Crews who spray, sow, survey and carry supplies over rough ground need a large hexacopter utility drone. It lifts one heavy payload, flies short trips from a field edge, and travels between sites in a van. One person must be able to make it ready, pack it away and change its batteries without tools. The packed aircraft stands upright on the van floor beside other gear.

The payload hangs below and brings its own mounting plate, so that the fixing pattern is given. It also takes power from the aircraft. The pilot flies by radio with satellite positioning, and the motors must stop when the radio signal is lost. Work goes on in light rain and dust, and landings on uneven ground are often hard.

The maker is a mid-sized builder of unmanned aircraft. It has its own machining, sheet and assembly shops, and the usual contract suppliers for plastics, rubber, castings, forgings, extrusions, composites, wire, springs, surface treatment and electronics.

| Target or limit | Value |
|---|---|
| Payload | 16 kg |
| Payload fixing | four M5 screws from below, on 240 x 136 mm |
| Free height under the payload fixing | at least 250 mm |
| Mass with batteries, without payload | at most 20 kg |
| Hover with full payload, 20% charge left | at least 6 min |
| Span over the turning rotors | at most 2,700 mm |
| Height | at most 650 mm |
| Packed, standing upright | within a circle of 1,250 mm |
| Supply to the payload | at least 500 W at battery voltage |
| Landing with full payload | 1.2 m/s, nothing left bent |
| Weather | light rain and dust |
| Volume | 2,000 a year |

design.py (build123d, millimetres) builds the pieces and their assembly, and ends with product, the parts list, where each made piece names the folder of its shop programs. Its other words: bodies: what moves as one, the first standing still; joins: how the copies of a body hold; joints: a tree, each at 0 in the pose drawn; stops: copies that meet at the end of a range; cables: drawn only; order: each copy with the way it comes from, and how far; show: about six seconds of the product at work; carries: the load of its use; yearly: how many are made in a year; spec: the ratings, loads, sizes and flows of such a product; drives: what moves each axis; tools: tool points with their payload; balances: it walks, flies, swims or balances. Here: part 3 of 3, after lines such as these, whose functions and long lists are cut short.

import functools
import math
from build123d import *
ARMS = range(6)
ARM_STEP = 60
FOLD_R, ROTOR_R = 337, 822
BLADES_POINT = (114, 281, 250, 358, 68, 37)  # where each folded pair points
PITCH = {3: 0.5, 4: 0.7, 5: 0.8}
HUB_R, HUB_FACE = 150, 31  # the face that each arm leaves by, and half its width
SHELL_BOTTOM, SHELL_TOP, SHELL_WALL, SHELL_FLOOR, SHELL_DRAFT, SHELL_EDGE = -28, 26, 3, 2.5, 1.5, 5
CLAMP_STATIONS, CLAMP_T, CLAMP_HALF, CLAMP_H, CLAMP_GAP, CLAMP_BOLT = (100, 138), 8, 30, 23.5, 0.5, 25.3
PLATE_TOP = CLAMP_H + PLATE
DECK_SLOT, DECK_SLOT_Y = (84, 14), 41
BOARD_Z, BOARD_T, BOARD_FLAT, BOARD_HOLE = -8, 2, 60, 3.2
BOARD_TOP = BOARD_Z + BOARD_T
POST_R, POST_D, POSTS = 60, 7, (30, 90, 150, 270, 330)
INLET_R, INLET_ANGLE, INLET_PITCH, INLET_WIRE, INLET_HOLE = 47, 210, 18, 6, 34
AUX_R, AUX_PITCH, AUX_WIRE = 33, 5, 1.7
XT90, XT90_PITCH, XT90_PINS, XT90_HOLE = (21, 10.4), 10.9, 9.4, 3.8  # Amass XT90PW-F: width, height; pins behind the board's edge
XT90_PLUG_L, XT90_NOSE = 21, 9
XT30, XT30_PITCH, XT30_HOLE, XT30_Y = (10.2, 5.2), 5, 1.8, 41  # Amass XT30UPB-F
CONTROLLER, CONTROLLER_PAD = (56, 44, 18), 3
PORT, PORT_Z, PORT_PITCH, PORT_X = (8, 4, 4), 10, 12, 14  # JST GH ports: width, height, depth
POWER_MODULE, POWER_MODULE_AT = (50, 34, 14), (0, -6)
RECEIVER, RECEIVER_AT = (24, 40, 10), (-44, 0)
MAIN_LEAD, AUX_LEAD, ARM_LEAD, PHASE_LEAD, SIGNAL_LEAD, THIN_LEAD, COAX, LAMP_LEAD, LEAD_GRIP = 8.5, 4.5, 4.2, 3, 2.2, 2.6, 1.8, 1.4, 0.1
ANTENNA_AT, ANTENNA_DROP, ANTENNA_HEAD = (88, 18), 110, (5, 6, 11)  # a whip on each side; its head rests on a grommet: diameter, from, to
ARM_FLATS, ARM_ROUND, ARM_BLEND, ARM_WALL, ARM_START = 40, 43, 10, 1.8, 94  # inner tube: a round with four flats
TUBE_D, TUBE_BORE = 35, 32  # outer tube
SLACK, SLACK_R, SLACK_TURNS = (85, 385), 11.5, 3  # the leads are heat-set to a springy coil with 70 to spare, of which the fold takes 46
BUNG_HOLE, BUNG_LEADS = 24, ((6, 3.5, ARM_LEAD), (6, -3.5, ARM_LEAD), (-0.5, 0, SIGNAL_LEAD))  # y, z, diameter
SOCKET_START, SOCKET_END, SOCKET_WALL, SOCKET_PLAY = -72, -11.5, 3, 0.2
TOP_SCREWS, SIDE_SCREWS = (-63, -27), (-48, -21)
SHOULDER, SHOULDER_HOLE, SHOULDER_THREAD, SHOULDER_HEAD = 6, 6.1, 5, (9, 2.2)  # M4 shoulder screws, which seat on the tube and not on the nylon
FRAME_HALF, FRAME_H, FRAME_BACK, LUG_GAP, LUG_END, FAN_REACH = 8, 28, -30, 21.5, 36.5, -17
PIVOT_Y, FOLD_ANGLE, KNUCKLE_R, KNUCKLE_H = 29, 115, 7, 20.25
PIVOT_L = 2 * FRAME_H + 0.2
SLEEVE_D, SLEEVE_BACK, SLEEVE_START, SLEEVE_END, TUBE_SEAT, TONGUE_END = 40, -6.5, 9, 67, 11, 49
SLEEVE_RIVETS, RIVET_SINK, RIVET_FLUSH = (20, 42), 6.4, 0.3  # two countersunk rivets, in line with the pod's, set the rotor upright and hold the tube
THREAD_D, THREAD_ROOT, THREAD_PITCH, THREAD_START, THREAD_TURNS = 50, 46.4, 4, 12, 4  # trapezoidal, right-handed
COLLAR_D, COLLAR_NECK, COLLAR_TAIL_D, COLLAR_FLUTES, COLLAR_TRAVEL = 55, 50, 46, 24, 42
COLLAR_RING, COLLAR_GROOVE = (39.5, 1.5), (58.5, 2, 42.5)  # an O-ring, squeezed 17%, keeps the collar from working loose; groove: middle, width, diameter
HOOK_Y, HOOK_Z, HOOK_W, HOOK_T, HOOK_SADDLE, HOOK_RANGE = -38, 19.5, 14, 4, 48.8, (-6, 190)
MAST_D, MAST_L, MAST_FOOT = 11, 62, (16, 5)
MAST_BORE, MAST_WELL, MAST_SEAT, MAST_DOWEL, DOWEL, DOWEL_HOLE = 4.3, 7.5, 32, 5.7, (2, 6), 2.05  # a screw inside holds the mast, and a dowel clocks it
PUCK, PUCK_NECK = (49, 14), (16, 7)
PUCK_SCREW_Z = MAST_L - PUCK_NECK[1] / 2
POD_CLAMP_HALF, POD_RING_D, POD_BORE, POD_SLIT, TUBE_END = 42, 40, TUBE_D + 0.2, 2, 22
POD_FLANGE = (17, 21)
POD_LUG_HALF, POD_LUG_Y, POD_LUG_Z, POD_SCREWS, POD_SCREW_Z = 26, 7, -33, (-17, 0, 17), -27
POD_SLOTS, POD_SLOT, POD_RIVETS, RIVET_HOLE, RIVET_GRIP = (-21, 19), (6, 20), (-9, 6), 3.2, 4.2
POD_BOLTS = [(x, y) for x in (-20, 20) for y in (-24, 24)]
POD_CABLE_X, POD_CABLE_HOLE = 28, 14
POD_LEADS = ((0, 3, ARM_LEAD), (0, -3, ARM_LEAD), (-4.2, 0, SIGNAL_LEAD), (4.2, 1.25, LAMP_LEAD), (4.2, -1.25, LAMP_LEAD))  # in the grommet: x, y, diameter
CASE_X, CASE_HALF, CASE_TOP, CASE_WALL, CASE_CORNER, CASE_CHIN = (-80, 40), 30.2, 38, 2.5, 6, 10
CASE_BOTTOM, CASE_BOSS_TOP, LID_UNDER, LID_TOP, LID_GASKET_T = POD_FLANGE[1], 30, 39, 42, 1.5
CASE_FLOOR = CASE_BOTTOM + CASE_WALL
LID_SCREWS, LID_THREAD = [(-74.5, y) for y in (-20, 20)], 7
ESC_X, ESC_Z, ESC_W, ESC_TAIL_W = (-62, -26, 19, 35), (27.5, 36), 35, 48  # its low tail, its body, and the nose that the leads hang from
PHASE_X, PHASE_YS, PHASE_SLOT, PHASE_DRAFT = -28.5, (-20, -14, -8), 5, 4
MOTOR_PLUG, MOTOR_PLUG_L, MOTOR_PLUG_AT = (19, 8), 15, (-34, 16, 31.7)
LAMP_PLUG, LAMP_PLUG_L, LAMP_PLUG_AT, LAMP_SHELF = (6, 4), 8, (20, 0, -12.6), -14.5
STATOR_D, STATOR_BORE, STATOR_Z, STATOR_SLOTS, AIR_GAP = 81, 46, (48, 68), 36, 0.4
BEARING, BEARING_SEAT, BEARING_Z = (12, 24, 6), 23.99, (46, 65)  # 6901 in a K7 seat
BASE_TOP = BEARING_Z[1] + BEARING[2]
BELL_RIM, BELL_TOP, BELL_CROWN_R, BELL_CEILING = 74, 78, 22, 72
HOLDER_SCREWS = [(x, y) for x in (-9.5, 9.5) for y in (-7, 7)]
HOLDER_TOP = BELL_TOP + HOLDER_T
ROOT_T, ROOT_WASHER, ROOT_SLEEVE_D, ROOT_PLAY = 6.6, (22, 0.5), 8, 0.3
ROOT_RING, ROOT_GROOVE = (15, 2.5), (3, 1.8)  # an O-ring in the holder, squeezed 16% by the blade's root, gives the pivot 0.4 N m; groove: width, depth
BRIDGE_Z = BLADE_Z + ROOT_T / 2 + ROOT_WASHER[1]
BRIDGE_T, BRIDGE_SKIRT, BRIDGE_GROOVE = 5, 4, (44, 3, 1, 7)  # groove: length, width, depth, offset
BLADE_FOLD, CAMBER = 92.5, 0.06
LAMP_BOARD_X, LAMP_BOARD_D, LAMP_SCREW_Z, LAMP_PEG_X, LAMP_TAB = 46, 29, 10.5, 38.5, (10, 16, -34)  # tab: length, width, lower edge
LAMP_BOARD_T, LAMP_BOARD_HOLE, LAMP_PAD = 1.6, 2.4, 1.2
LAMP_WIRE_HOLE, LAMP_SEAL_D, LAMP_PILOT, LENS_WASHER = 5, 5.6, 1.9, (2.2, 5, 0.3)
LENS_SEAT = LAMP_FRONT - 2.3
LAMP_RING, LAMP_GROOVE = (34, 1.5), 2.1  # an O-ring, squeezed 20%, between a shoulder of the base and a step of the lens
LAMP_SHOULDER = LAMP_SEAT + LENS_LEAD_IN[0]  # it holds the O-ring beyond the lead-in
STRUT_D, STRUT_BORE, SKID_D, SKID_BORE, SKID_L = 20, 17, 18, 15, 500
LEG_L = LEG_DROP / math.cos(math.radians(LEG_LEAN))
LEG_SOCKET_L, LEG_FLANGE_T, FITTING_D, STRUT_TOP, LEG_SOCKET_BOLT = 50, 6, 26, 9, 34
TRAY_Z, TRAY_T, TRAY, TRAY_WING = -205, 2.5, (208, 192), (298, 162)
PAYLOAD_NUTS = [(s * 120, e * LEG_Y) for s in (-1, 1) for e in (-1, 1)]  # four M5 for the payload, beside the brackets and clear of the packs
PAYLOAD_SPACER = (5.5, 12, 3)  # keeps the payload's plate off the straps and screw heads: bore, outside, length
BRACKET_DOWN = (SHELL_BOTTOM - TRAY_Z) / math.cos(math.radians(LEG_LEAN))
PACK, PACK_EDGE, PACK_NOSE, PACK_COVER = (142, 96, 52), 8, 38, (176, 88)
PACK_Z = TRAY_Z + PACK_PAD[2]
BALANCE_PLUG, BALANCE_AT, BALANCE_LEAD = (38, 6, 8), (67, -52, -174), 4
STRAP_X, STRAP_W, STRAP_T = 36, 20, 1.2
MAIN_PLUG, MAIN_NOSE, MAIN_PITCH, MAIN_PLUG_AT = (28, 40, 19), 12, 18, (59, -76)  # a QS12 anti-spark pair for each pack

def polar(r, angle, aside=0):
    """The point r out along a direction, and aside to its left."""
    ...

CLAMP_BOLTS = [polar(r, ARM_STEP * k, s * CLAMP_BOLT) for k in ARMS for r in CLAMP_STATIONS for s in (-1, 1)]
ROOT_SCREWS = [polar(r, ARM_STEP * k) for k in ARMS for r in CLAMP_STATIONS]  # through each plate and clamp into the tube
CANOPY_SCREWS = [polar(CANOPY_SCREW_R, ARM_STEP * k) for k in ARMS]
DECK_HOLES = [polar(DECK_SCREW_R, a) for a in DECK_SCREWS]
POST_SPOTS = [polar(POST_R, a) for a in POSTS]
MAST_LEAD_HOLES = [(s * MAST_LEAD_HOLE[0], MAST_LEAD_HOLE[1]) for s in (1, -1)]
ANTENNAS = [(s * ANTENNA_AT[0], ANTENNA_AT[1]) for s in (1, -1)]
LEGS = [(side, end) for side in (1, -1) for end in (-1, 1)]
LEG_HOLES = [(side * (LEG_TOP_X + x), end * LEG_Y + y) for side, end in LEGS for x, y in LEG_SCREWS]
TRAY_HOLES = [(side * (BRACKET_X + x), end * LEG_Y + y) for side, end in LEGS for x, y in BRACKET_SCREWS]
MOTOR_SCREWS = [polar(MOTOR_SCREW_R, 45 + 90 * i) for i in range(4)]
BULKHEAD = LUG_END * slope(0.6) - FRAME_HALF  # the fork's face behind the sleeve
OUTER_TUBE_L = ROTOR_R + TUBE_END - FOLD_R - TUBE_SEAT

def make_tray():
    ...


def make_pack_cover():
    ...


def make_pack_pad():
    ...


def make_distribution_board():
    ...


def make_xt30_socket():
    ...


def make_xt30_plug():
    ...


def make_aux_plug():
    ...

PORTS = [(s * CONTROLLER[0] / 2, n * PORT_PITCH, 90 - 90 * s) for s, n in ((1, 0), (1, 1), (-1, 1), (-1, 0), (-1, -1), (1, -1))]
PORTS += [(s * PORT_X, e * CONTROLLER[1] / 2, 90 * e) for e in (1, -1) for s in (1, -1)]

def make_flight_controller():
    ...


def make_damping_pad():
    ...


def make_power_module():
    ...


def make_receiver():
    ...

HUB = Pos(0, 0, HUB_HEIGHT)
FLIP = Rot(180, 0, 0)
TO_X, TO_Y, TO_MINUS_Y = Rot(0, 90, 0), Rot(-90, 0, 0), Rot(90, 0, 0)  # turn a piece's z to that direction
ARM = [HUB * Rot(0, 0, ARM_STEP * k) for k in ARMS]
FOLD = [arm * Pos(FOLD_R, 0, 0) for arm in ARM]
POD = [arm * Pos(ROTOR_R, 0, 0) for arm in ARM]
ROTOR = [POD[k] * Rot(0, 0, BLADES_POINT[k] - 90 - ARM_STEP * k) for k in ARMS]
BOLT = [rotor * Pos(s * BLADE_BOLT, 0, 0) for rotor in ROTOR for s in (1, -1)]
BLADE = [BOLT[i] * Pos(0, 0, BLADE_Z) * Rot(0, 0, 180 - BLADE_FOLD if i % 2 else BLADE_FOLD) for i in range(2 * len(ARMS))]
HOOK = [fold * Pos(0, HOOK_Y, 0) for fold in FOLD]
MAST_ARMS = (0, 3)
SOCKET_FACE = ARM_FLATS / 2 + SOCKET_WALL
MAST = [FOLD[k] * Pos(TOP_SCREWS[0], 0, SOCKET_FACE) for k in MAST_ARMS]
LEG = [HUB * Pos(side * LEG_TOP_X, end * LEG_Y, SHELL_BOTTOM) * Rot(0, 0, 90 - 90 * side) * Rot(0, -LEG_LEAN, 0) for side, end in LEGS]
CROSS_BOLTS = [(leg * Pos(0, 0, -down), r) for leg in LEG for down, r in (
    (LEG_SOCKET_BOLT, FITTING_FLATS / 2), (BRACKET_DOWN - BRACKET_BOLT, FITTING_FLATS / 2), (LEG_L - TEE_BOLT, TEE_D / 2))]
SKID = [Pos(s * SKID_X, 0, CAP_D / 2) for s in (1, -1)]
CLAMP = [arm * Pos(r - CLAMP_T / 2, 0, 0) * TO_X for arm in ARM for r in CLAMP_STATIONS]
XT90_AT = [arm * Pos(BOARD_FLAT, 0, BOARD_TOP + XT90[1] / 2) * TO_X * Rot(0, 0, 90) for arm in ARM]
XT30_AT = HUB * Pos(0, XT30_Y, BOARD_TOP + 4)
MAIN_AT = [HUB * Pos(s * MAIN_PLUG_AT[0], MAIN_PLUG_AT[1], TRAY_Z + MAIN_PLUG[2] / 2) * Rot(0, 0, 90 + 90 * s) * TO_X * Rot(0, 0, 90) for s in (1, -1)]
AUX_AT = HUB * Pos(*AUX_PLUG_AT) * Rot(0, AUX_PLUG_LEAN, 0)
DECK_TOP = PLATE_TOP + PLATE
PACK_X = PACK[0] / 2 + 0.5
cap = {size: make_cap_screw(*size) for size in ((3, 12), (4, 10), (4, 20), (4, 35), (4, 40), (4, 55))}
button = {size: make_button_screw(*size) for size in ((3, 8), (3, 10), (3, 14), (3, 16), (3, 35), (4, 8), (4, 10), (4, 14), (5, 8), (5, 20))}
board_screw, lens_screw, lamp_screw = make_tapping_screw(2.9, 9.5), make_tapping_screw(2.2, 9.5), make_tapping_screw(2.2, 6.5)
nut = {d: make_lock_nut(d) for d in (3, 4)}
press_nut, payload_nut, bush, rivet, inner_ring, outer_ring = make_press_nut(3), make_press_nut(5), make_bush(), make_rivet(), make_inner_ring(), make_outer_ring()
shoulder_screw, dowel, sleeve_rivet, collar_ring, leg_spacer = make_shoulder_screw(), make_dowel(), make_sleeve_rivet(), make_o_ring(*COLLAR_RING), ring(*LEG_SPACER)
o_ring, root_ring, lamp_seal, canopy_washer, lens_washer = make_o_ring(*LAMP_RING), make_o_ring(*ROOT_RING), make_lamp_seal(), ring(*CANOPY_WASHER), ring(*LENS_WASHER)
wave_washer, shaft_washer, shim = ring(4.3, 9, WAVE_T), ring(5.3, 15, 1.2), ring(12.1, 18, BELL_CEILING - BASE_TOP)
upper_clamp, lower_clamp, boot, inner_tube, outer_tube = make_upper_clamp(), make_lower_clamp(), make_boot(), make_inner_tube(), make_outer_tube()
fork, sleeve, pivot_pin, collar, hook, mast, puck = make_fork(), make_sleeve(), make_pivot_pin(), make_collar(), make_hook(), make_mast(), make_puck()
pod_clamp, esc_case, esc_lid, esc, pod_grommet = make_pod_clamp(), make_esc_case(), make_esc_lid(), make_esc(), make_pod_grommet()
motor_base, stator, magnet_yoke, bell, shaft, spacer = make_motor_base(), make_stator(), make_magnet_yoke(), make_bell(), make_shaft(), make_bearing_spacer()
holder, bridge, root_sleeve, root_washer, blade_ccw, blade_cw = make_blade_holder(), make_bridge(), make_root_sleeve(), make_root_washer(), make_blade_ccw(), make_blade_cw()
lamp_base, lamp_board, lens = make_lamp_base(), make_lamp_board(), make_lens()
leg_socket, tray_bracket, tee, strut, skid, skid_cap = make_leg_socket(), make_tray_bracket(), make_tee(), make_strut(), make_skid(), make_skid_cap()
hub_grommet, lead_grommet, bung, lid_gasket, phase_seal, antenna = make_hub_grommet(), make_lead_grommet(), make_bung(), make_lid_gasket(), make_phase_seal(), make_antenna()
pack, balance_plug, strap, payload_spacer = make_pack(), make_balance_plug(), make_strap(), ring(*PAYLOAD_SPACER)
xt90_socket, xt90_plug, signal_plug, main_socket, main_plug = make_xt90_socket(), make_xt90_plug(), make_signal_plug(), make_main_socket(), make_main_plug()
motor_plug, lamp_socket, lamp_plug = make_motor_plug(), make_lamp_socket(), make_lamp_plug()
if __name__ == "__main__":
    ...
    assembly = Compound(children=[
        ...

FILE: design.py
        *[HUB * Pos(x, y, SHELL_BOTTOM) * lead_grommet for x, y in MAST_LEAD_HOLES + ANTENNAS],  # Lead grommet
        *[HUB * Pos(x, y, SHELL_BOTTOM) * antenna for x, y in ANTENNAS],  # Antenna
        HUB * Pos(0, 0, BOARD_Z) * make_distribution_board(),  # Distribution board-1
        *[HUB * Pos(x, y, BOARD_TOP) * board_screw for x, y in POST_SPOTS],  # Board screw
        *[at * xt90_socket for at in XT90_AT],  # XT90 socket
        *[at * xt90_plug for at in XT90_AT],  # XT90 plug
        XT30_AT * make_xt30_socket(),  # XT30 socket-1
        XT30_AT * make_xt30_plug(),  # XT30 plug-1
        HUB * Pos(0, 0, BOARD_TOP) * make_damping_pad(),  # Damping pad-1
        HUB * Pos(0, 0, BOARD_TOP + CONTROLLER_PAD) * make_flight_controller(),  # Flight controller-1
        *[HUB * Pos(x, y, PORT_Z) * Rot(0, 0, way) * signal_plug for x, y, way in PORTS],  # Signal plug
        HUB * Pos(*POWER_MODULE_AT, DECK_TOP) * make_power_module(),  # Power module-1
        HUB * Pos(*RECEIVER_AT, DECK_TOP) * make_receiver(),  # Receiver-1
        *[at * Pos(ARM_START, 0, 0) * inner_tube for at in ARM],  # Inner tube
        *[at * Pos(HUB_R, 0, 0) * boot for at in ARM],  # Boot
        *[at * fork for at in FOLD],  # Fork
        *[at * Pos(SOCKET_END, 0, 0) * TO_X * bung for at in FOLD],  # Bung
        *[at * Pos(x, 0, 0) * turn * Pos(0, 0, SOCKET_FACE) * shoulder_screw for at in FOLD for x in SIDE_SCREWS for turn in (TO_Y, TO_MINUS_Y)],  # Side screw
        *[FOLD[k] * Pos(x, 0, SOCKET_FACE) * shoulder_screw for k in ARMS for x in TOP_SCREWS[k in MAST_ARMS:]],  # Top screw
        *[at * mast for at in MAST],  # Mast
        *[at * Pos(MAST_DOWEL, 0, -SOCKET_WALL) * dowel for at in MAST],  # Mast dowel
        *[at * Pos(0, 0, MAST_SEAT) * cap[4, 40] for at in MAST],  # Mast screw
        *[at * Pos(0, 0, MAST_L) * puck for at in MAST],  # Puck
        *[at * Pos(0, PUCK_NECK[0] / 2, PUCK_SCREW_Z) * TO_Y * button[3, 14] for at in MAST],  # Puck screw
        *[at * hook for at in HOOK],  # Hook
        *[at * Pos(0, 0, -HOOK_Z) * wave_washer for at in HOOK],  # Wave washer
        *[at * Pos(0, 0, HOOK_Z + HOOK_T) * cap[4, 55] for at in HOOK],  # Hook screw
        *[at * Pos(0, 0, -HOOK_Z - HOOK_T) * FLIP * nut[4] for at in HOOK],  # Hook nut
        *[at * Pos(0, PIVOT_Y, FRAME_H - PIVOT_L / 2) * pivot_pin for at in FOLD],  # Pivot pin
        *[at * Pos(0, PIVOT_Y, FRAME_H - PIVOT_L / 2) * turn * Pos(0, 0, PIVOT_L / 2) * button[4, 8] for at in FOLD for turn in (Rot(0, 0, 0), FLIP)],  # Pivot screw
        *[at * sleeve for at in FOLD],  # Sleeve
        *[at * Pos(0, PIVOT_Y, 0) * turn * Pos(0, 0, KNUCKLE_H) * bush for at in FOLD for turn in (Rot(0, 0, 0), FLIP)],  # Bush
        *[at * collar for at in FOLD],  # Collar
        *[at * Pos(COLLAR_GROOVE[0], 0, 0) * TO_X * collar_ring for at in FOLD],  # Collar ring
        *[at * Pos(TUBE_SEAT, 0, 0) * outer_tube for at in FOLD],  # Outer tube
        *[at * Pos(x, -SLEEVE_D / 2, 0) * TO_MINUS_Y * sleeve_rivet for at in FOLD for x in SLEEVE_RIVETS],  # Sleeve rivet
        *[at * pod_clamp for at in POD],  # Pod clamp
        *[at * Pos(x, -POD_LUG_Y, POD_SCREW_Z) * TO_MINUS_Y * button[4, 14] for at in POD for x in POD_SCREWS],  # Pinch screw
        *[at * Pos(POD_RIVETS[0], -POD_RING_D / 2, 0) * TO_MINUS_Y * rivet for at in POD],  # Pod rivet
        *[at * esc_case for at in POD],  # ESC case
        *[at * esc for at in POD],  # ESC
        *[at * Pos(*MOTOR_PLUG_AT) * Rot(0, -90, 90) * motor_plug for at in POD],  # Motor plug
        *[at * Pos(POD_CABLE_X, 0, CASE_FLOOR) * pod_grommet for at in POD],  # Pod grommet
        *[at * Pos(0, 0, CASE_TOP) * lid_gasket for at in POD],  # Lid gasket
        *[at * esc_lid for at in POD],  # ESC lid
        *[at * phase_seal for at in POD],  # Phase seal
        *[at * Pos(x, y, LID_TOP) * button[3, 10] for at in POD for x, y in LID_SCREWS],  # Lid screw
        *[at * Pos(x, y, POD_FLANGE[0]) * FLIP * cap[4, 20] for at in POD for x, y in POD_BOLTS],  # Pod bolt
        *[at * motor_base for at in POD],  # Motor base
        *[at * Pos(x, y, LID_UNDER) * FLIP * button[4, 10] for at in POD for x, y in MOTOR_SCREWS],  # Motor screw
        *[at * stator for at in POD],  # Stator
        *[at * Pos(0, 0, z) * outer_ring for at in POD for z in BEARING_Z],  # Bearing outer ring
        *[at * Pos(0, 0, z) * inner_ring for at in ROTOR for z in BEARING_Z],  # Bearing inner ring
        *[at * Pos(0, 0, BEARING_Z[0] + BEARING[2]) * spacer for at in ROTOR],  # Bearing spacer
        *[at * Pos(0, 0, BASE_TOP) * shim for at in ROTOR],  # Shim
        *[at * shaft for at in ROTOR],  # Shaft
        *[at * Pos(0, 0, BEARING_Z[0]) * FLIP * shaft_washer for at in ROTOR],  # Shaft washer
        *[at * Pos(0, 0, BEARING_Z[0] - 1.2) * FLIP * button[5, 8] for at in ROTOR],  # Shaft screw
        *[at * bell for at in ROTOR],  # Bell
        *[at * magnet_yoke for at in ROTOR],  # Magnet yoke
        *[at * Pos(0, 0, BELL_TOP) * holder for at in ROTOR],  # Blade holder
        *[at * Pos(x, y, HOLDER_TOP) * cap[3, 12] for at in ROTOR for x, y in HOLDER_SCREWS],  # Holder screw
        *[at * Pos(0, 0, HOLDER_TOP) * root_sleeve for at in BOLT],  # Root sleeve
        *[at * Pos(0, 0, BRIDGE_Z - ROOT_WASHER[1]) * root_washer for at in BOLT],  # Root washer
        *[at * Pos(0, 0, HOLDER_TOP + (ROOT_PLAY - ROOT_GROOVE[1]) / 2) * root_ring for at in BOLT],  # Friction ring
        *[BLADE[i] * blade_ccw for i in range(len(BLADE)) if i // 2 % 2 == 0],  # Blade CCW
        *[BLADE[i] * blade_cw for i in range(len(BLADE)) if i // 2 % 2 == 1],  # Blade CW
        *[at * Pos(0, 0, BRIDGE_Z) * bridge for at in ROTOR],  # Bridge
        *[at * Pos(0, 0, BRIDGE_Z + BRIDGE_T) * button[5, 20] for at in BOLT],  # Blade bolt
        *[at * lamp_base for at in POD],  # Lamp base
        *[at * Pos(LAMP_BOARD_X, 0, 0) * TO_X * Rot(0, 0, 90) * lamp_board for at in POD],  # Lamp board
        *[at * Pos(LAMP_SHOULDER + LAMP_GROOVE / 2, 0, 0) * TO_X * o_ring for at in POD],  # Lamp O-ring
        *[at * lens for at in POD],  # Lens
        *[at * Pos(POD_CLAMP_HALF, 0, 0) * TO_X * lamp_seal for at in POD],  # Lamp seal
        *[at * Pos(LENS_SEAT, 0, s * LAMP_SCREW_Z) * TO_X * lens_washer for at in POD for s in (1, -1)],  # Lens washer
        *[at * Pos(LENS_SEAT + LENS_WASHER[2], 0, s * LAMP_SCREW_Z) * TO_X * lens_screw for at in POD for s in (1, -1)],  # Lens screw
        *[at * Pos(LAMP_PEG_X, 0, 0) * turn * Pos(0, 0, POD_RING_D / 2) * lamp_screw for at in POD for turn in (TO_Y, TO_MINUS_Y)],  # Lamp screw
        *[at * Pos(*LAMP_PLUG_AT) * Rot(0, -90, 90) * lamp_socket for at in POD],  # Lamp socket
        *[at * Pos(*LAMP_PLUG_AT) * Rot(0, -90, 90) * lamp_plug for at in POD],  # Lamp plug
        *[at * leg_socket for at in LEG],  # Leg socket

        *[HUB * Pos(x, y, SHELL_BOTTOM) * leg_spacer for x, y in LEG_HOLES],  # Leg spacer
        *[HUB * Pos(x, y, -CLAMP_H) * cap[4, 10] for x, y in LEG_HOLES],  # Leg screw
        *[at * Pos(0, 0, -STRUT_TOP) * strut for at in LEG],  # Strut
        *[at * Pos(0, 0, -BRACKET_DOWN) * tray_bracket for at in LEG],  # Tray bracket
        *[at * Pos(0, 0, -LEG_L) * tee for at in LEG],  # Tee
        *[at * TO_MINUS_Y * Pos(0, 0, r) * button[3, 35] for at, r in CROSS_BOLTS],  # Cross bolt
        *[at * TO_Y * Pos(0, 0, r) * nut[3] for at, r in CROSS_BOLTS],  # Cross nut
        *[at * TO_Y * skid for at in SKID],  # Skid
        *[at * TO_MINUS_Y * Pos(0, 0, SKID_L / 2) * skid_cap for at in SKID],  # Front cap
        *[at * TO_Y * Pos(0, 0, SKID_L / 2) * skid_cap for at in SKID],  # Rear cap
        HUB * Pos(0, 0, TRAY_Z - TRAY_T) * make_tray(),  # Tray-1
        *[HUB * Pos(x, y, TRAY_Z - TRAY_T) * FLIP * button[4, 8] for x, y in TRAY_HOLES],  # Tray screw
        *[HUB * Pos(x, y, TRAY_Z) * payload_nut for x, y in PAYLOAD_NUTS],  # Payload nut
        *[HUB * Pos(x, y, TRAY_Z - TRAY_T - PAYLOAD_SPACER[2]) * payload_spacer for x, y in PAYLOAD_NUTS],  # Payload spacer
        HUB * Pos(0, 0, TRAY_Z) * make_pack_pad(),  # Pack pad-1
        *[HUB * Rot(0, 0, turn) * Pos(PACK_X, 0, PACK_Z) * pack for turn in (0, 180)],  # Pack
        *[HUB * Pos(s * BALANCE_AT[0], *BALANCE_AT[1:]) * balance_plug for s in (1, -1)],  # Balance plug
        HUB * Pos(0, 0, PACK_Z + PACK[2]) * make_pack_cover(),  # Pack cover-1
        *[HUB * Pos(s * STRAP_X, 0, TRAY_Z) * strap for s in (1, -1)],  # Strap
        *[at * main_socket for at in MAIN_AT],  # Main socket
        *[at * main_plug for at in MAIN_AT],  # Main plug
        AUX_AT * make_aux_plug(),  # Payload plug-1
    ])


# ---------------------------------------------------------------- The product

def spot(frame, x=0, y=0, z=0):
    return [round(v, 3) for v in (frame * Pos(x, y, z)).position]


def way(frame, x=0, y=0, z=0):
    return [round(v, 5) for v in ((frame * Pos(x, y, z)).position - frame.position).normalized()]


def of(piece, k, each=1):
    """The copies of a piece that belong to arm or leg k."""
    return [f"{piece}-{k * each + i + 1}" for i in range(each)]


def one(piece, k):
    return f"{piece}-{k + 1}"


def every(piece, count):
    return of(piece, 0, count)


def blades(k):
    return of("Blade CW" if k % 2 else "Blade CCW", k // 2, 2)


def made(folder, material, finish, **more):
    return {"folder": folder, "material": material, "finish": finish, **more}


def bought(name, finish, material, grams, **more):
    return {"bought": name, "finish": finish, "material": material, "grams": grams, **more}


def thread(male, d, pitch, start, end):
    return {"male": male, "d": d, "pitch": pitch, "from": list(start), "to": list(end)}


NYLON, CARBON, LAMINATE, ALLOY, STRONG_ALLOY, CASTING = "PA6-GF30", "carbon fibre epoxy", "phenolic laminate", "aluminium 6061-T6", "aluminium 7075-T6", "aluminium A380"
BLACK, WEAVE, SILVER = "#1b1b1f plastic", "#1e1e24 plastic", "#d5d5da paint"
ANODISED = "#1c1c20 paint"
MOTOR = "frameless brushless motor 8120 (outrunner), 100 rpm/V, 12S 52 V 3100 W"
SHOULDER_SCREW = bought("low-head shoulder screw 6 x 3, M4 x 5", "stainless steel", "stainless steel 304", 2.1,
                        threads=[thread(True, 4, PITCH[4], (0, 0, -SOCKET_WALL), (0, 0, -SOCKET_WALL - SHOULDER_THREAD))])

pieces = {
    "Hub shell": made("hub_shell", NYLON, BLACK),
    "Lower plate": made("lower_plate", ALLOY, ANODISED),
    "Upper plate": made("upper_plate", ALLOY, ANODISED),
    "Deck": made("deck", LAMINATE, WEAVE),
    "Canopy gasket": made("gasket", "foam", "black rubber"),
    "Canopy": made("canopy", "ASA", "#2a2fe0 plastic"),
    "Label": made("label", "PET", "#dcdce6 plastic"),
    "Lower clamp": made("lower_clamp", ALLOY, ANODISED),
    "Upper clamp": made("upper_clamp", ALLOY, ANODISED),
    "Distribution board": made("distribution_board", "FR4", "black plastic"),
    "Hub grommet": made("hub_grommet", "rubber EPDM", "black rubber"),
    "Inner tube": made("inner_tube", ALLOY, ANODISED),
    "Boot": made("boot", "rubber EPDM", "black rubber"),
    "Fork": made("fork", NYLON, BLACK),
    "Bung": made("bung", "rubber EPDM", "black rubber"),
    "Sleeve": made("sleeve", NYLON, BLACK),
    "Pivot pin": made("pivot_pin", "stainless steel 420", "stainless steel"),
    "Collar": made("collar", NYLON, BLACK),
    "Hook": made("hook", NYLON, BLACK),
    "Mast": made("mast", ALLOY, ANODISED),
    "Outer tube": made("outer_tube", ALLOY, ANODISED),
    "Pod clamp": made("pod_clamp", ALLOY, "aluminium"),
    "ESC case": made("esc_case", CASTING, SILVER),
    "ESC lid": made("esc_lid", CASTING, SILVER),
    "Lid gasket": made("lid_gasket", "foam", "black rubber"),
    "Phase seal": made("phase_seal", "rubber EPDM", "black rubber"),
    "Pod grommet": made("pod_grommet", "rubber EPDM", "black rubber"),
    "Motor base": made("motor_base", ALLOY, "aluminium"),
    "Bell": made("bell", ALLOY, "aluminium"),
    "Shaft": made("shaft", "stainless steel 303", "stainless steel"),
    "Bearing spacer": made("bearing_spacer", ALLOY, "aluminium"),
    "Blade holder": made("blade_holder", ALLOY, "aluminium"),
    "Bridge": made("bridge", ALLOY, "aluminium"),
    "Root sleeve": made("root_sleeve", "stainless steel 303", "stainless steel"),
    "Blade CCW": made("blade_ccw", CARBON, "#3c3a42 plastic"),
    "Blade CW": made("blade_cw", CARBON, "#3c3a42 plastic"),
    "Lamp base": made("lamp_base", "PC", "white plastic"),
    "Lamp board": made("lamp_board", "FR4", "white plastic"),
    "Lens": made("lens", "PC", "clear"),
    "Leg socket": made("leg_socket", CASTING, ANODISED),
    "Tray bracket": made("tray_bracket", CASTING, ANODISED),
    "Tee": made("tee", NYLON, BLACK),
    "Strut": made("strut", STRONG_ALLOY, ANODISED),
    "Skid": made("skid", STRONG_ALLOY, ANODISED),
    "Front cap": made("skid_cap", "rubber EPDM", "#b81c2c plastic"),
    "Rear cap": made("skid_cap", "rubber EPDM", "black rubber"),
    "Tray": made("tray", ALLOY, ANODISED),
    "Pack pad": made("pack_pad", "foam", "black rubber"),
    "Pack cover": made("pack_cover", LAMINATE, WEAVE),
    "Stator": bought(MOTOR, "copper", "electrical steel M270-35A", 350),
    "Magnet yoke": bought(MOTOR, "#101014 paint", "steel C45", 122),
    "ESC": bought("potted sensorless speed controller for 6S to 14S, 60 V 80 A, 120 A peak, 100 V switches and capacitors, with 12 V lamp output", "black plastic", "FR4", 85),
    "Bearing outer ring": {"bought": "BEARING 6901"},
    "Bearing inner ring": {"bought": "BEARING 6901"},
    "Bush": bought("flanged sleeve bearing 6 x 8 x 10", "bronze", "sintered bronze", 2),
    "Root washer": bought("PTFE thrust washer 8 x 22 x 0.5", "#2a2a2e plastic", "PTFE", 0.3),
    "Shim": bought("shim ring DIN 988 12 x 18 x 1", "steel", "spring steel", 1),
    "Shaft washer": bought("large washer ISO 7093 M5", "stainless steel", "stainless steel 304", 1.5),
    "Lamp O-ring": {"bought": "ORING 34x1.5"},
    "Friction ring": {"bought": "ORING 15x2.5"},
    "Collar ring": {"bought": "ORING 39.5x1.5"},
    "Lamp seal": bought("two-wire EPDM seal for a 5 hole", "black rubber", "rubber EPDM", 0.1),
    "Canopy washer": {"bought": "NYLON M3"},
    "Lens washer": {"bought": "NYLON M2"},
    "Lead grommet": bought("split EPDM grommet for a 10 hole and a 2.6 lead", "black rubber", "rubber EPDM", 0.8),
    "Damping pad": bought("self-adhesive damping pad 50 x 38 x 3", "#55555a plastic", "foam", 2),
    "Flight controller": bought("flight controller with two inertial units and barometer, 5 V 5 W", "#6a6e74 plastic", "ABS", 60),
    "Power module": bought("power module with battery monitor, 11 to 100 V in, 5 V 3 A out", "#3a3c42 plastic", "ABS", 45),
    "Receiver": bought("2.4 GHz control and telemetry receiver, 5 V 1 W", "black plastic", "ABS", 18),
    "Antenna": bought("2.4 GHz whip antenna on a coaxial lead", "#8a8a92 plastic", "PVC", 3),
    "Puck": bought("satellite receiver and compass puck, 5 V 0.5 W", "#26262b plastic", "ABS", 35),
    "Signal plug": bought("JST GH signal plug", "white plastic", "PA6", 0.4),
    "XT90 socket": bought("Amass XT90PW-F socket, 45 A, 90 A peak", "#e8b818 plastic", "PA6", 8),
    "XT90 plug": bought("Amass XT90H-M plug, 45 A, 90 A peak", "#e8b818 plastic", "PA6", 8),
    "Motor plug": bought("keyed three-pole motor plug with 4 mm bullets, 45 A, 90 A peak", "#e8b818 plastic", "PA6", 5),
    "Lamp socket": bought("sealed two-pole wire socket, 3 A", "black plastic", "PA6", 0.3),
    "Lamp plug": bought("sealed two-pole wire plug, 3 A", "black plastic", "PA6", 0.3),
    "XT30 socket": bought("Amass XT30UPB-F socket, 15 A", "#e8b818 plastic", "PA6", 1),
    "XT30 plug": bought("Amass XT30U-M plug, 15 A", "#e8b818 plastic", "PA6", 1),
    "Main socket": bought("QS12 anti-spark socket, 250 A, 500 A peak", "black plastic", "PA6", 45),
    "Main plug": bought("QS12 anti-spark plug, 250 A, 500 A peak", "black plastic", "PA6", 45),
    "Payload plug": bought("sealed two-pole payload plug, 15 A", "black plastic", "PA6", 10),
    "Pack": bought("lithium polymer battery pack 6S 22.2 V 12 Ah 35C with protection board and thermistor", "#c9a63a plastic", "PVC", 1450),
    "Balance plug": bought("balance plug, 6S", "white plastic", "PA6", 2),
    "Strap": bought("hook-and-loop battery strap 20 x 400", "black fabric", "fabric", 12),
    "Press nut": {"bought": "CLINCH M3"},
    "Payload nut": {"bought": "CLINCH M5"},
    "Leg spacer": bought("aluminium spacer 4.3 x 8 x 2.5", "aluminium", ALLOY, 0.25),
    "Payload spacer": bought("aluminium spacer 5.5 x 12 x 3", "aluminium", ALLOY, 0.7),
    "Side screw": SHOULDER_SCREW,
    "Top screw": SHOULDER_SCREW,
    "Sleeve rivet": bought("countersunk blind rivet 3.2 x 8", "stainless steel", "stainless steel 304", 0.5, set=True),
    "Pod rivet": {"bought": "RIVET 3x4.2"},  # a blind rivet, set from outside and drilled out to change the pod; drawn solid
    "Wave washer": bought("wave spring 4.3 x 9, 1.2 free, 35 N at 0.5", "stainless steel", "stainless spring steel 301", 0.1),  # drawn flat, as fitted
    **{name: {"bought": size} for size, names in {
        "ISO4762 M3x12": ["Holder screw"], "ISO4762 M4x10": ["Leg screw"], "ISO4762 M4x20": ["Pod bolt"], "ISO4762 M4x35": ["Clamp bolt"], "ISO4762 M4x40": ["Mast screw"],
        "ISO4762 M4x55": ["Hook screw"], "ISO7380 M3x8": ["Deck screw"], "ISO7380 M3x10": ["Lid screw"], "ISO7380 M3x14": ["Puck screw"], "ISO7380 M3x16": ["Canopy screw"],
        "ISO7380 M3x35": ["Cross bolt"], "ISO7380 M4x8": ["Pivot screw", "Tray screw"], "ISO7380 M4x10": ["Motor screw", "Floor screw", "Root screw"], "ISO7380 M4x14": ["Pinch screw"],
        "ISO7380 M5x8": ["Shaft screw"], "ISO7380 M5x20": ["Blade bolt"], "TAPPING 2.9x9.5": ["Board screw"], "TAPPING 2.2x9.5": ["Lens screw"], "TAPPING 2.2x6.5": ["Lamp screw"],
        "ISO10511 M3": ["Cross nut"], "ISO10511 M4": ["Hook nut"], "ISO2338 2x6": ["Mast dowel"]}.items() for name in names},
}

OUTER_ARM = {"Sleeve": 1, "Bush": 2, "Outer tube": 1, "Pod clamp": 1, "Pinch screw": 3, "Pod rivet": 1, "ESC case": 1, "ESC": 1, "Pod grommet": 1, "ESC lid": 1, "Lid screw": 2,
             "Pod bolt": 4, "Motor base": 1, "Motor screw": 4, "Stator": 1, "Bearing outer ring": 2, "Lamp base": 1, "Lamp board": 1, "Lamp O-ring": 1, "Lens": 1,
             "Lamp seal": 1, "Lens washer": 2, "Lens screw": 2, "Lamp screw": 2, "Sleeve rivet": 2, "Lid gasket": 1, "Phase seal": 1, "Motor plug": 1, "Lamp socket": 1, "Lamp plug": 1}
TURNING = {"Bearing inner ring": 2, "Bearing spacer": 1, "Shim": 1, "Shaft": 1, "Shaft washer": 1, "Shaft screw": 1, "Bell": 1, "Magnet yoke": 1, "Blade holder": 1, "Holder screw": 4,
           "Root sleeve": 2, "Friction ring": 2, "Root washer": 2, "Bridge": 1, "Blade bolt": 2}
UP, DOWN = [0, 0, 1], [0, 0, -1]
UNLOCKED = 360 * COLLAR_TRAVEL / THREAD_PITCH
PARKED = [(ARM_STEP * k - BLADES_POINT[k]) % 360 - 180 for k in ARMS]  # the rotor's angle with its blades over its own arm

bodies = {"frame": ["Hub shell-1"]}
joints, stops, drives = [], [], []
for k in ARMS:
    n, following = k + 1, (k + 1) % len(ARMS)
    bodies[f"outer arm {n}"] = [copy for piece, each in OUTER_ARM.items() for copy in of(piece, k, each)]
    bodies[f"rotor {n}"] = [copy for piece, each in TURNING.items() for copy in of(piece, k, each)]
    bodies[f"collar {n}"], bodies[f"hook {n}"] = of("Collar", k) + of("Collar ring", k), of("Hook", k)
    # An arm folds across its neighbour, so the blades are parked and that one is unlocked and swung aside first.
    after = {f"collar {n}": UNLOCKED, f"collar {following + 1}": UNLOCKED, **{f"rotor {j + 1}": PARKED[j] for j in ARMS}, f"fold {following + 1}": 75}
    joints += [
        {"name": f"fold {n}", "type": "hinge", "on": "frame", "moves": f"outer arm {n}", "at": spot(FOLD[k], 0, PIVOT_Y), "axis": UP, "range": [0, FOLD_ANGLE], "after": after,
         "holds_by": [one("Collar", k), one("Fork", k)]},
        {"name": f"collar {n}", "type": "screw", "on": f"outer arm {n}", "moves": f"collar {n}", "at": spot(FOLD[k]), "axis": way(FOLD[k], 1), "pitch": THREAD_PITCH,
         "range": [0, UNLOCKED], "comes_out": True, "holds_by": [one("Collar ring", k), one("Sleeve", k)]},
        {"name": f"hook {n}", "type": "hinge", "on": "frame", "moves": f"hook {n}", "at": spot(HOOK[k]), "axis": UP, "range": list(HOOK_RANGE),
         "holds_by": [one("Wave washer", k), one("Hook", k)]},
        {"name": f"rotor {n}", "type": "hinge", "on": f"outer arm {n}", "moves": f"rotor {n}", "at": spot(POD[k], z=BEARING_Z[1]), "axis": UP}]
    # Open, the sleeve lies in its own fork's tongue. Folded, the tube lies against the next fork's tongue.
    # That fork's hook stands at 145: each jaw springs 3.3 over the tube, and they hold it with about 70 N, where the arm's own weight pulls 26.
    stops += [{"joint": f"collar {n}", "at": 0, "between": [one("Collar", k), one("Sleeve", k)]},
              {"joint": f"fold {n}", "at": 0, "between": [one("Sleeve", k), one("Fork", k)]},
              {"joint": f"fold {n}", "at": FOLD_ANGLE, "between": [one("Outer tube", k), one("Fork", following)]}]
    drives.append({"joint": f"rotor {n}", "by": [one("Stator", k), one("Magnet yoke", k)], "rated": 2.6, "peak": 6.5, "speed": 23400})
    for i, letter in enumerate("ab"):
        name, far = f"blade {n}{letter}", (2 * i - 1) * 2 * BLADE_FOLD
        bodies[name] = [blades(k)[i]]
        joints.append({"name": name, "type": "hinge", "on": f"rotor {n}", "moves": name, "at": spot(BLADE[2 * k + i]), "axis": UP, "range": sorted([0, far]),
                       "holds_by": [of("Friction ring", k, 2)[i], blades(k)[i]]})
        stops += [{"joint": name, "at": at, "between": [blades(k)[i], one("Bridge", k)]} for at in (0, far)]

joins = [["Label-1", "Hub shell-1", "glue"], ["Canopy gasket-1", "Hub shell-1", "glue"], ["Damping pad-1", "Distribution board-1", "glue"],
         ["Flight controller-1", "Damping pad-1", "glue"], ["Power module-1", "Deck-1", "glue"], ["Receiver-1", "Deck-1", "glue"],
         ["XT30 socket-1", "Distribution board-1", "solder"], ["XT30 plug-1", "XT30 socket-1", "press"],
         ["Pack pad-1", "Tray-1", "glue"], *[[copy, "Hub shell-1", "press"] for copy in ("Hub grommet-1", *every("Lead grommet", 4))]]
joins += [[copy, "Upper plate-1", "press"] for copy in every("Press nut", len(CANOPY_SCREWS + DECK_HOLES))]
joins += [[copy, "Tray-1", "press"] for copy in every("Payload nut", len(PAYLOAD_NUTS))]
joins += [[copy, "Tray-1", "glue"] for copy in every("Payload spacer", len(PAYLOAD_NUTS))]
joins += [[copy, "Flight controller-1", "press"] for copy in every("Signal plug", len(PORTS))]
for i in range(2):
    joins += [[one("Strap", i), one("Pack", i), "tie"], [one("Strap", i), "Pack cover-1", "tie"], [one("Main plug", i), "Tray-1", "glue"],
              [one("Main socket", i), one("Main plug", i), "press"], [one("Antenna", i), one("Lead grommet", i + 2), "press"],
              [one("Front cap", i), one("Skid", i), "press"], [one("Rear cap", i), one("Skid", i), "press"], *[[copy, one("Skid", i), "glue"] for copy in of("Tee", i, 2)]]
for k in ARMS:  # the bond in the fork and in the sleeve fills the play; screws and rivets hold the tubes without it
    joins += [[one(a, k), one(b, k), how] for a, b, how in (
        ("XT90 plug", "XT90 socket", "press"), ("Boot", "Inner tube", "press"), ("Fork", "Inner tube", "glue"), ("Bung", "Fork", "press"), ("Outer tube", "Sleeve", "glue"),
        ("Pod clamp", "Outer tube", "clamp"), ("Lamp seal", "Lamp base", "press"), ("Lamp socket", "Lamp base", "glue"), ("Lamp plug", "Lamp socket", "press"),
        ("ESC", "ESC case", "glue"), ("Motor plug", "ESC", "press"),
        ("Pod grommet", "ESC case", "press"), ("Lid gasket", "ESC case", "glue"), ("Phase seal", "ESC lid", "press"), ("Stator", "Motor base", "glue"), ("Magnet yoke", "Bell", "glue"),
        ("Shaft", "Bell", "press"))]
    joins += [[one("XT90 socket", k), "Distribution board-1", "solder"]]
    # Thread-locker on the screws that turn. Every other screw in a metal thread gets it too, and is listed by its thread alone
    joins += [[one("Shaft screw", k), one("Shaft", k), "glue"], *[[copy, one("Bell", k), "glue"] for copy in of("Holder screw", k, 4)],
              *[[copy, one("Blade holder", k), "glue"] for copy in of("Blade bolt", k, 2)]]
    joins += [[copy, one("Sleeve", k), "press"] for copy in of("Bush", k, 2)] + [[copy, one("Motor base", k), "press"] for copy in of("Bearing outer ring", k, 2)]


def cable(d, colour, *legs):
    """legs: (body, frame, point, direction, point, direction, ...)."""
    return {"d": d, "finish": f"{colour} rubber",
            "through": [[body, spot(frame, *point), way(frame, *heading)] for body, frame, *route in legs for point, heading in zip(route[::2], route[1::2])]}


def slack(phase):
    """Points and directions of a lead's coil in the outer tube."""
    steps, run = 4 * SLACK_TURNS, SLACK[1] - SLACK[0]
    swing = 2 * math.pi * SLACK_R * SLACK_TURNS / run
    return [v for i in range(steps + 1) for v in ((SLACK[0] + run * i / steps, *polar(SLACK_R, phase + 90 * i)), (1, *polar(swing, phase + 90 * i + 90)))]


def port_mouth(i):
    x, y, out = PORTS[i]
    return (x + polar(PORT[2], out)[0], y + polar(PORT[2], out)[1], PORT_Z), (*polar(1, out), 0)


def arm_lead(k, colour, in_hub, in_bung, in_grommet, phase):
    """A lead from the hub to a speed controller: gripped by the bung, coiled in the outer tube, and gripped again by the pod's grommet."""
    (y, z, d), (x, aside, _), outer = in_bung, in_grommet, f"outer arm {k + 1}"
    top, bend = TUBE_BORE / 2, 3.3 * d
    return cable(d, colour, *in_hub, ("frame", FOLD[k], (SOCKET_END - 10, y, z), X, (BULKHEAD + 2, y, z), X), (outer, FOLD[k], (SLEEVE_START + 20, y, z), X, *slack(phase)),
                 (outer, POD[k], (-60, *polar(SLACK_R - 3, phase + 20)), X, (-15, aside, top - bend), X, (POD_CABLE_X + x - bend, aside, top - bend), X,
                  (POD_CABLE_X + x, aside, top), Z, (POD_CABLE_X + x, aside, ESC_Z[0]), Z))


# Supply. Rail BAT: two 6S 12 Ah 35C packs in series, 44.4 V (50.4 full): 89 A in loaded hover, 125 A sustained, 420 A for 10 s.
#   Each pack has its own QS12 anti-spark pair (250 A, 500 A peak), and either is the hard stop. The series link is on the aircraft's side.
#   6 AWG leads, which warm 50 K in the 10 s, run to the distribution board. The drives have no fuse, as usual in the air; the packs have their protection.
#   The board's diode clips spikes from 57 V and holds them under 83 V; everything on the rail bears 100 V.
# Rail BAT to each motor: XT90 pair and 12 AWG to its speed controller (15 A in loaded hover, 18 A sustained, 70 A peak: 6.5 N m at 100 rpm/V),
#   then a keyed plug and three phase leads to the stator. Their loop lets the lid rise 45. No brake, no encoder.
# Rail 12 V, 0.07 A, from each speed controller to its lamp board, by a plug that draws out of the tube's end with the lamp.
# Rail 5 V, 3 A, from the power module (XT30 on BAT, 3 A fuse) to the flight controller, which feeds the receiver and both pucks through their leads.
#   Each puck's lead leaves toward the hub, so the two compasses are set half a turn apart. The receiver has a coaxial lead to each antenna.
# Each speed controller has a pulse-width lead from the flight controller, and stops its motor when the pulses cease: the radio's kill switch cuts all six.
# The payload lead takes BAT, 15 A, through a 20 A fuse to the plug beside the tray.
X, Y, Z, BACK_X, BACK_Y, BACK_Z = (1, 0, 0), (0, 1, 0), (0, 0, 1), (-1, 0, 0), (0, -1, 0), (0, 0, -1)
cables = []
for k in ARMS:
    outer, plug_z = f"outer arm {k + 1}", BOARD_TOP + XT90[1] / 2
    for i, (colour, s) in enumerate((("red", 1), ("black", -1))):
        in_hub = ("frame", ARM[k], (BOARD_FLAT + XT90_PLUG_L, s * XT90_PITCH / 2, plug_z), X, (HUB_R, s * XT90_PITCH / 2, plug_z), X)
        cables.append(arm_lead(k, colour, [in_hub], BUNG_LEADS[i], POD_LEADS[i], s * 60))
        (x, y, _), (lamp_x, _, lamp_z) = POD_LEADS[3 + i], LAMP_PLUG_AT
        cables += [cable(LAMP_LEAD, colour, (outer, POD[k], (POD_CABLE_X + x, y, ESC_Z[0]), BACK_Z, (POD_CABLE_X + x, y, TUBE_BORE / 2), BACK_Z, (POD_CABLE_X + x - 18, y, lamp_z + 10), BACK_X,
                                             (-5, y, lamp_z + 10), BACK_X, (-10, y, lamp_z + 5), BACK_Z, (-5, y, lamp_z), X, (lamp_x - LAMP_PLUG_L, y, lamp_z), X)),
                   cable(LAMP_LEAD, colour, (outer, POD[k], (lamp_x + LAMP_PLUG_L, y, lamp_z), X, (POD_CLAMP_HALF - 0.2, 0, s * LAMP_PAD), X, (LAMP_BOARD_X, 0, s * LAMP_PAD), X))]
    in_hub = [("frame", HUB, *port_mouth(k)), ("frame", ARM[k], (ARM_START - 12, 0, PORT_Z), X, (HUB_R, 0, PORT_Z), X)]
    cables.append(arm_lead(k, "grey", in_hub, BUNG_LEADS[2], POD_LEADS[2], 180))
    (motor_x, motor_y, motor_z), bend = MOTOR_PLUG_AT, 3 * PHASE_LEAD
    turn_x, turn_y = motor_x - MOTOR_PLUG_L, (motor_y + PHASE_YS[1]) / 2
    cables += [cable(PHASE_LEAD, "black", (outer, POD[k], (PHASE_X, y, STATOR_Z[0] - 2), BACK_Z, (PHASE_X, y, motor_z + bend), BACK_Z, (PHASE_X - bend, y, motor_z), BACK_X,
                                           (turn_x, y, motor_z), BACK_X, (turn_x - turn_y + y, turn_y, motor_z), Y, (turn_x, 2 * turn_y - y, motor_z), X)) for y in PHASE_YS]
for i, (s, sag) in enumerate(((1, 36), (-1, 48))):  # each puck's lead loops down behind its arm and enters the hub from below
    mast_x, (hole_x, hole_y) = FOLD_R + TOP_SCREWS[0], MAST_LEAD_HOLES[i]
    cables.append(cable(THIN_LEAD, "black", ("frame", HUB, (s * (mast_x - PUCK[0] / 2 + 4), 6, SOCKET_FACE + MAST_L + 1), (-s, 0.2, -1), (s * (mast_x - sag + 4), 20, 48), (-s * 0.15, 0.2, -1),
                                       (s * (mast_x - sag), 26, 8), (-s * 0.2, 0, -1), (s * 180, 34, -26), (-s, 0.1, -0.4), (s * 90, hole_y, -46), (-s, 0, 0),
                                       (hole_x, hole_y, SHELL_BOTTOM - 3), Z, (hole_x, hole_y, -8), Z, (s * 42, 40, PORT_Z + 4), (-s, 0.1, 0), (s * 26, 40, PORT_Z + 2), (-s, 0, -0.1),
                                       port_mouth(6 + i)[0], BACK_Y)))
module_z, module_y = DECK_TOP + 7, [POWER_MODULE_AT[1] + s * POWER_MODULE[1] / 2 for s in (1, -1)]
cables += [cable(THIN_LEAD, colour, ("frame", HUB, (s * XT30_PITCH / 2, XT30_Y, BOARD_TOP + 14), Z, (s * XT30_PITCH / 2, XT30_Y, module_z - 10), Z,
                              (s * XT30_PITCH / 2, XT30_Y - 10, module_z), BACK_Y, (s * XT30_PITCH / 2, module_y[0], module_z), BACK_Y)) for colour, s in (("red", 1), ("black", -1))]
cables.append(cable(THIN_LEAD, "grey", ("frame", HUB, (PORT_X, module_y[1], module_z), BACK_Y, (PORT_X, -DECK_SLOT_Y, CLAMP_H - 1), BACK_Z, port_mouth(8)[0], Y)))
cables.append(cable(SIGNAL_LEAD, "grey", ("frame", HUB, (RECEIVER_AT[0], -RECEIVER[1] / 2, module_z - 2), BACK_Y, (-30, -DECK_SLOT_Y, CLAMP_H), (0.4, 0, -1), (-20, -38, PORT_Z + 2), (1, 0.6, -0.3),
                                  port_mouth(9)[0], Y)))
for (x, y), s in zip(ANTENNAS, (1, -1)):  # each antenna's lead rises through the deck's rear slot
    in_slot = [(26, DECK_SLOT_Y, PLATE_TOP + 1), (-1, 0, 0.6), (8, DECK_SLOT_Y + 4, DECK_TOP + 4), BACK_X, (-20, DECK_SLOT_Y, DECK_TOP + 4), (-1, -0.4, 0)] if s > 0 else [
        (-36, DECK_SLOT_Y + 1, PLATE_TOP + 1), (0.2, 0.1, 1), (-42, DECK_SLOT_Y - 7, DECK_TOP + 9), (-0.8, -1, 0)]
    cables.append(cable(COAX, "black", ("frame", HUB, (x, y, SHELL_BOTTOM + ANTENNA_HEAD[2]), Z, (s * 70, 24, 10), (-s, 0.4, 0.6), (s * 48, 34, 18), (-s, 0.5, 0.1), *in_slot,
                                        (RECEIVER_AT[0] + s * 5, RECEIVER[1] / 2, DECK_TOP + 5), BACK_Y)))
(main_x, main_y), main_z, front = MAIN_PLUG_AT, TRAY_Z + MAIN_PLUG[2] / 2, -PACK[1] / 2
inner_x, outer_x, rear_y, front_y = main_x - MAIN_PLUG[0], main_x + MAIN_PLUG[0], main_y + MAIN_PITCH / 2, main_y - MAIN_PITCH / 2
for s in (1, -1):  # each pack's two leads to its own socket, and its balance lead
    cables += [cable(MAIN_LEAD, "black", ("frame", HUB, (s * 118, front, -189), (-s * 0.55, -0.8, -0.25), (s * outer_x, rear_y, main_z), (-s, 0, 0))),
               cable(MAIN_LEAD, "black", ("frame", HUB, (s * 122, front, -175), (0, -1, -0.4), (s * outer_x, front_y, main_z), (-s, 0, 0))),
               cable(BALANCE_LEAD, "black", ("frame", HUB, (s * 10, front, -184), (s * 0.7, -0.7, 0.1),
                                             (s * (BALANCE_AT[0] - BALANCE_PLUG[0] / 2), BALANCE_AT[1] - BALANCE_PLUG[1] / 2, BALANCE_AT[2]), (s, 0, 0)))]
plus, minus = (polar(INLET_R, INLET_ANGLE, s * INLET_PITCH / 2) for s in (1, -1))
cables += [  # the series link; then from the left and the right plug up to the board; then the payload lead
    cable(MAIN_LEAD, "black", ("frame", HUB, (-inner_x, rear_y, main_z), X, (inner_x, rear_y, main_z), X)),
    cable(MAIN_LEAD, "black", ("frame", HUB, (-inner_x, front_y, main_z), X, (-5, -82, main_z + 26), (0, 0.1, 1), (-inner_x, -80, main_z + 52), BACK_X, (-64, -79, main_z + 52), BACK_X,
                               (-92, -76, -115), (0, 0.2, 1), (-70, -57, -74), (1, 0.75, 0.8), (*plus, SHELL_BOTTOM - 2), Z, (*plus, BOARD_Z), Z)),
    cable(MAIN_LEAD, "black", ("frame", HUB, (inner_x, front_y, main_z), BACK_X, (-2, -73, -179), (-1, 0.65, 0.9), (-44, -62, -155), (-1, 0, 0.2), (-62, -62, -152), (-1, 0, 0.1),
                               (-92, -58, -120), (0, 0.2, 1), (-75, -40, -76), (1, 0.8, 1), (*minus, SHELL_BOTTOM - 2), Z, (*minus, BOARD_Z), Z)),
    cable(AUX_LEAD, "black", ("frame", HUB, (*polar(AUX_R, INLET_ANGLE), BOARD_Z), BACK_Z, (*polar(AUX_R, INLET_ANGLE), SHELL_BOTTOM - 12), BACK_Z, (-56, -60, -84), (-1, -1.4, -0.6),
                         (-96, -96, -124), (-0.3, -0.2, -1)), ("frame", AUX_AT, (0, 0, 0), BACK_Z))]


def put(copies, direction=UP, travel=40, **more):
    return {"put": [copies] if isinstance(copies, str) else copies, "from": direction, "travel": travel, **more}


def start(*copies):
    return {"put": list(copies)}


def leg_steps(i):
    along, side = way(LEG[i], z=-1), way(LEG[i], y=-1)
    steps = [put(of("Leg spacer", i, 3), DOWN, 10), put(one("Leg socket", i), DOWN, 20), put(of("Leg screw", i, 3), UP, 80), put(one("Strut", i), along, 60), put(one("Tray bracket", i), along, 340)]
    for bolt, nut in list(zip(of("Cross bolt", i, 3), of("Cross nut", i, 3)))[:2]:
        steps += [put(bolt, side, 40), put(nut, way(LEG[i], y=1), 12)]
    return steps


def skid_steps(i):
    tees, along = of("Tee", i, 2), way(LEG[2 * i], z=-1)
    steps = [{"group": f"skid {i + 1}", "steps": [start(one("Skid", i)), put(tees[0], [0, -1, 0], 230), put(tees[1], [0, 1, 0], 230),
                                                  put(one("Front cap", i), [0, -1, 0], 70), put(one("Rear cap", i), [0, 1, 0], 70)]}, put(f"@skid {i + 1}", along, 50)]
    for leg in (2 * i, 2 * i + 1):
        steps += [put(of("Cross bolt", leg, 3)[2], way(LEG[leg], y=-1), 40), put(of("Cross nut", leg, 3)[2], way(LEG[leg], y=1), 12)]
    return steps


def arm_steps(k):
    n, out, inward, left, right = k + 1, way(ARM[k], 1), way(ARM[k], -1), way(ARM[k], y=1), way(ARM[k], y=-1)
    this = lambda piece: one(piece, k)
    bearings = list(zip(of("Bearing outer ring", k, 2), of("Bearing inner ring", k, 2)))
    first_top = sum(2 - (j in MAST_ARMS) for j in range(k))
    return [
        {"group": f"bell {n}", "steps": [start(this("Bell")), put(this("Shaft")), put(this("Magnet yoke"), DOWN)]},
        {"group": f"lid {n}", "steps": [start(this("ESC lid")), put(this("Phase seal"), UP, 10)]},
        {"group": f"motor {n}", "steps": [start(this("Motor base")), put(list(bearings[1])), put(this("Bearing spacer"), DOWN), put(list(bearings[0]), DOWN), put(this("Stator")),
                                          put(this("Shim")), put(f"@bell {n}"), put(this("Shaft washer"), DOWN), put(this("Shaft screw"), DOWN), put(f"@lid {n}", DOWN), put(of("Motor screw", k, 4), DOWN)]},
        {"group": f"lamp {n}", "steps": [start(this("Lamp base")), put(this("Lamp seal"), inward), put(this("Lamp board"), out), put(this("Lamp O-ring"), out), put(this("Lens"), out),
                                         put(of("Lens washer", k, 2), out), put(of("Lens screw", k, 2), out), put(this("Lamp socket"), inward, 20), put(this("Lamp plug"), inward, 10)]},
        {"group": f"pod {n}", "steps": [start(this("ESC case")), put(this("Pod grommet")), put(this("ESC")), put(this("Lid gasket")), {"put": [this("Motor plug")], "path": [[10 * v for v in inward], [0, 0, 30]]},
                                        put(f"@motor {n}"), put(of("Lid screw", k, 2)), put(this("Pod clamp"), DOWN), put(of("Pod bolt", k, 4), DOWN, 60),
                                        put(f"@lamp {n}", out), put(of("Lamp screw", k, 2)[0], left), put(of("Lamp screw", k, 2)[1], right)]},
        {"group": f"outer arm {n}", "steps": [start(this("Sleeve")), put(of("Bush", k, 2)[0]), put(of("Bush", k, 2)[1], DOWN), put(this("Outer tube"), out, 80), put(of("Sleeve rivet", k, 2), right, 15)]},
        {"group": f"collar {n}", "steps": [start(this("Collar")), put(this("Collar ring"), inward, 60)]},
        {"group": f"arm {n}", "steps": [start(this("Inner tube")), put(this("Boot"), inward, 80), put(this("Fork"), out, 80), put(of("Side screw", k, 4)[::2], left), put(of("Side screw", k, 4)[1::2], right),
                                        put([one("Top screw", first_top + i) for i in range(2 - (k in MAST_ARMS))]), put(this("Bung"), out, 70), put(this("Hook"), right), put(this("Wave washer"), right, 20),
                                        put(this("Hook screw"), UP, 60), put(this("Hook nut"), DOWN), put(f"@outer arm {n}", out, 70), put(this("Pivot pin"), UP, 70),
                                        put(of("Pivot screw", k, 2)[0]), put(of("Pivot screw", k, 2)[1], DOWN),
                                        {"put": [f"@collar {n}"], "path": [[v * run for v in out] for run in (COLLAR_TRAVEL, OUTER_TUBE_L)], "lead": THREAD_PITCH, "at": spot(FOLD[k])},
                                        put(f"@pod {n}", out, 130), put(of("Pinch screw", k, 3), right), put(this("Pod rivet"), right)]},
        put(f"@arm {n}", UP, 80), put(of("Root screw", k, 2), DOWN, 20), put(this("XT90 plug"), out, 12)]


def propeller_steps(k):
    return [put(one("Blade holder", k)), put(of("Holder screw", k, 4)), put(of("Root sleeve", k, 2)), put(of("Friction ring", k, 2)),
            put(blades(k)[1 - k % 2]), put(blades(k)[k % 2]), put(of("Root washer", k, 2)), put(one("Bridge", k)), put(of("Blade bolt", k, 2))]


def pack_step(i):
    """A pack comes in from behind with its leads ahead of it, 8 high and 5 short of its place to pass the leg."""
    return {"put": [one("Pack", i)], "path": [[0, 0, 8], [5 if i else -5, 0, 0], [0, 160, 0]], **({"aside": {"Pack-1": [5, 0, 0]}} if i else {})}

# Leads aren't steps here. An arm's come with their coil set: they are threaded through outer tube, bung and inner tube as its pod goes on, pulled up to a mark at the bung,
#   and get their plugs then. The hub's go through their grommets before they are soldered to the board; the pucks' and the antennas' go in before the deck
order = [
    start("Hub shell-1"), put("Lower plate-1", UP, 70), put(["Hub grommet-1", *every("Lead grommet", 4)], DOWN, 20), put(every("Lower clamp", len(CLAMP)), UP, 70), put(every("Floor screw", len(CLAMP_BOLTS)), DOWN, 20),
    *[step for i in range(len(LEGS)) for step in leg_steps(i)], *skid_steps(0), *skid_steps(1),
    {"group": "board", "steps": [start("Distribution board-1"), put(every("XT90 socket", len(ARMS))), put("XT30 socket-1")]},
    put("@board", UP, 60), put(every("Board screw", len(POSTS)), UP, 60), put("Damping pad-1", UP, 60), put("Flight controller-1", UP, 60),
    *[step for k in ARMS for step in arm_steps(k)],
    *[put(one("Signal plug", i), [*polar(1, out), 0], 8) for i, (_, _, out) in enumerate(PORTS)], put("XT30 plug-1"),
    put(every("Antenna", 2), UP, 170), put(every("Upper clamp", len(CLAMP))),
    {"group": "upper plate", "steps": [start("Upper plate-1"), put(every("Press nut", len(CANOPY_SCREWS + DECK_HOLES)), DOWN, 10)]},
    put("@upper plate"), put(every("Clamp bolt", len(CLAMP_BOLTS))), put(of("Root screw", 1, len(ROOT_SCREWS))),
    put(every("Mast dowel", 2)), put(every("Mast", 2)), put(every("Mast screw", 2), UP, 80), put(every("Puck", 2)), *[put(one("Puck screw", i), way(MAST[i], y=1), 20) for i in range(2)],
    put("Deck-1"), put(every("Deck screw", len(DECK_HOLES))), put(["Power module-1", "Receiver-1"]), put("Canopy gasket-1"), put("Canopy-1"), put(every("Canopy washer", len(CANOPY_SCREWS))),
    put(every("Canopy screw", len(CANOPY_SCREWS))), put("Label-1", [0, -1, 0], 10),
    *[step for k in ARMS for step in propeller_steps(k)],
    {"group": "tray", "steps": [start("Tray-1"), put(every("Payload nut", len(PAYLOAD_NUTS)), UP, 10), put(every("Payload spacer", len(PAYLOAD_NUTS)), DOWN, 10)]},
    put("@tray", DOWN, 30), put(every("Tray screw", len(TRAY_HOLES)), DOWN, 20), put("Pack pad-1", UP, 20), put(every("Main plug", 2), UP, 20),
    pack_step(0), pack_step(1), put(every("Balance plug", 2), [0, -1, 0]), put("Pack cover-1", [0, -1, 0], 120), {"put": every("Strap", 2), "in_place": "tied"},
    put("Main socket-1", [1, 0, 0], 20), put("Main socket-2", [-1, 0, 0], 20), put("Payload plug-1", [0, -1, 0])]

each_arm = lambda joint, value: {f"{joint} {k + 1}": value(k) for k in ARMS}
blades_at = lambda angle: {f"blade {k + 1}{letter}": s * angle for k in ARMS for letter, s in (("a", -1), ("b", 1))}
flown = lambda k: PARKED[k] + (-1080 if k % 2 else 1080)
show = [{"move": blades_at(BLADE_FOLD), "seconds": 0.8}, {"light": True, "seconds": 0.2}, {"move": each_arm("rotor", flown), "seconds": 2.5, "steady": True},
        {"move": blades_at(0), "seconds": 0.6}, {"move": {**each_arm("collar", lambda k: UNLOCKED), **each_arm("hook", lambda k: 45)}, "seconds": 0.6},
        {"move": each_arm("fold", lambda k: FOLD_ANGLE), "seconds": 1.4}]

product = {
    "name": "Folding heavy-lift hexacopter", "yearly": 2000, "pieces": pieces, "bodies": bodies, "joins": joins, "joints": joints, "stops": stops, "drives": drives,
    "tools": [{"on": "Tray-1", "at": spot(HUB, z=TRAY_Z - TRAY_T), "payload_kg": 16}], "balances": True,
    "carries": [{"on": every("Payload nut", len(PAYLOAD_NUTS)), "newtons": 160}],
    "cables": cables, "order": order, "show": show,
    "spec": {"grams": 17400, "volts": 44.4, "loads": [{"on": "Motor base-1", "newtons": 160, "way": UP, "at": spot(POD[0], z=BASE_TOP)}]},
}
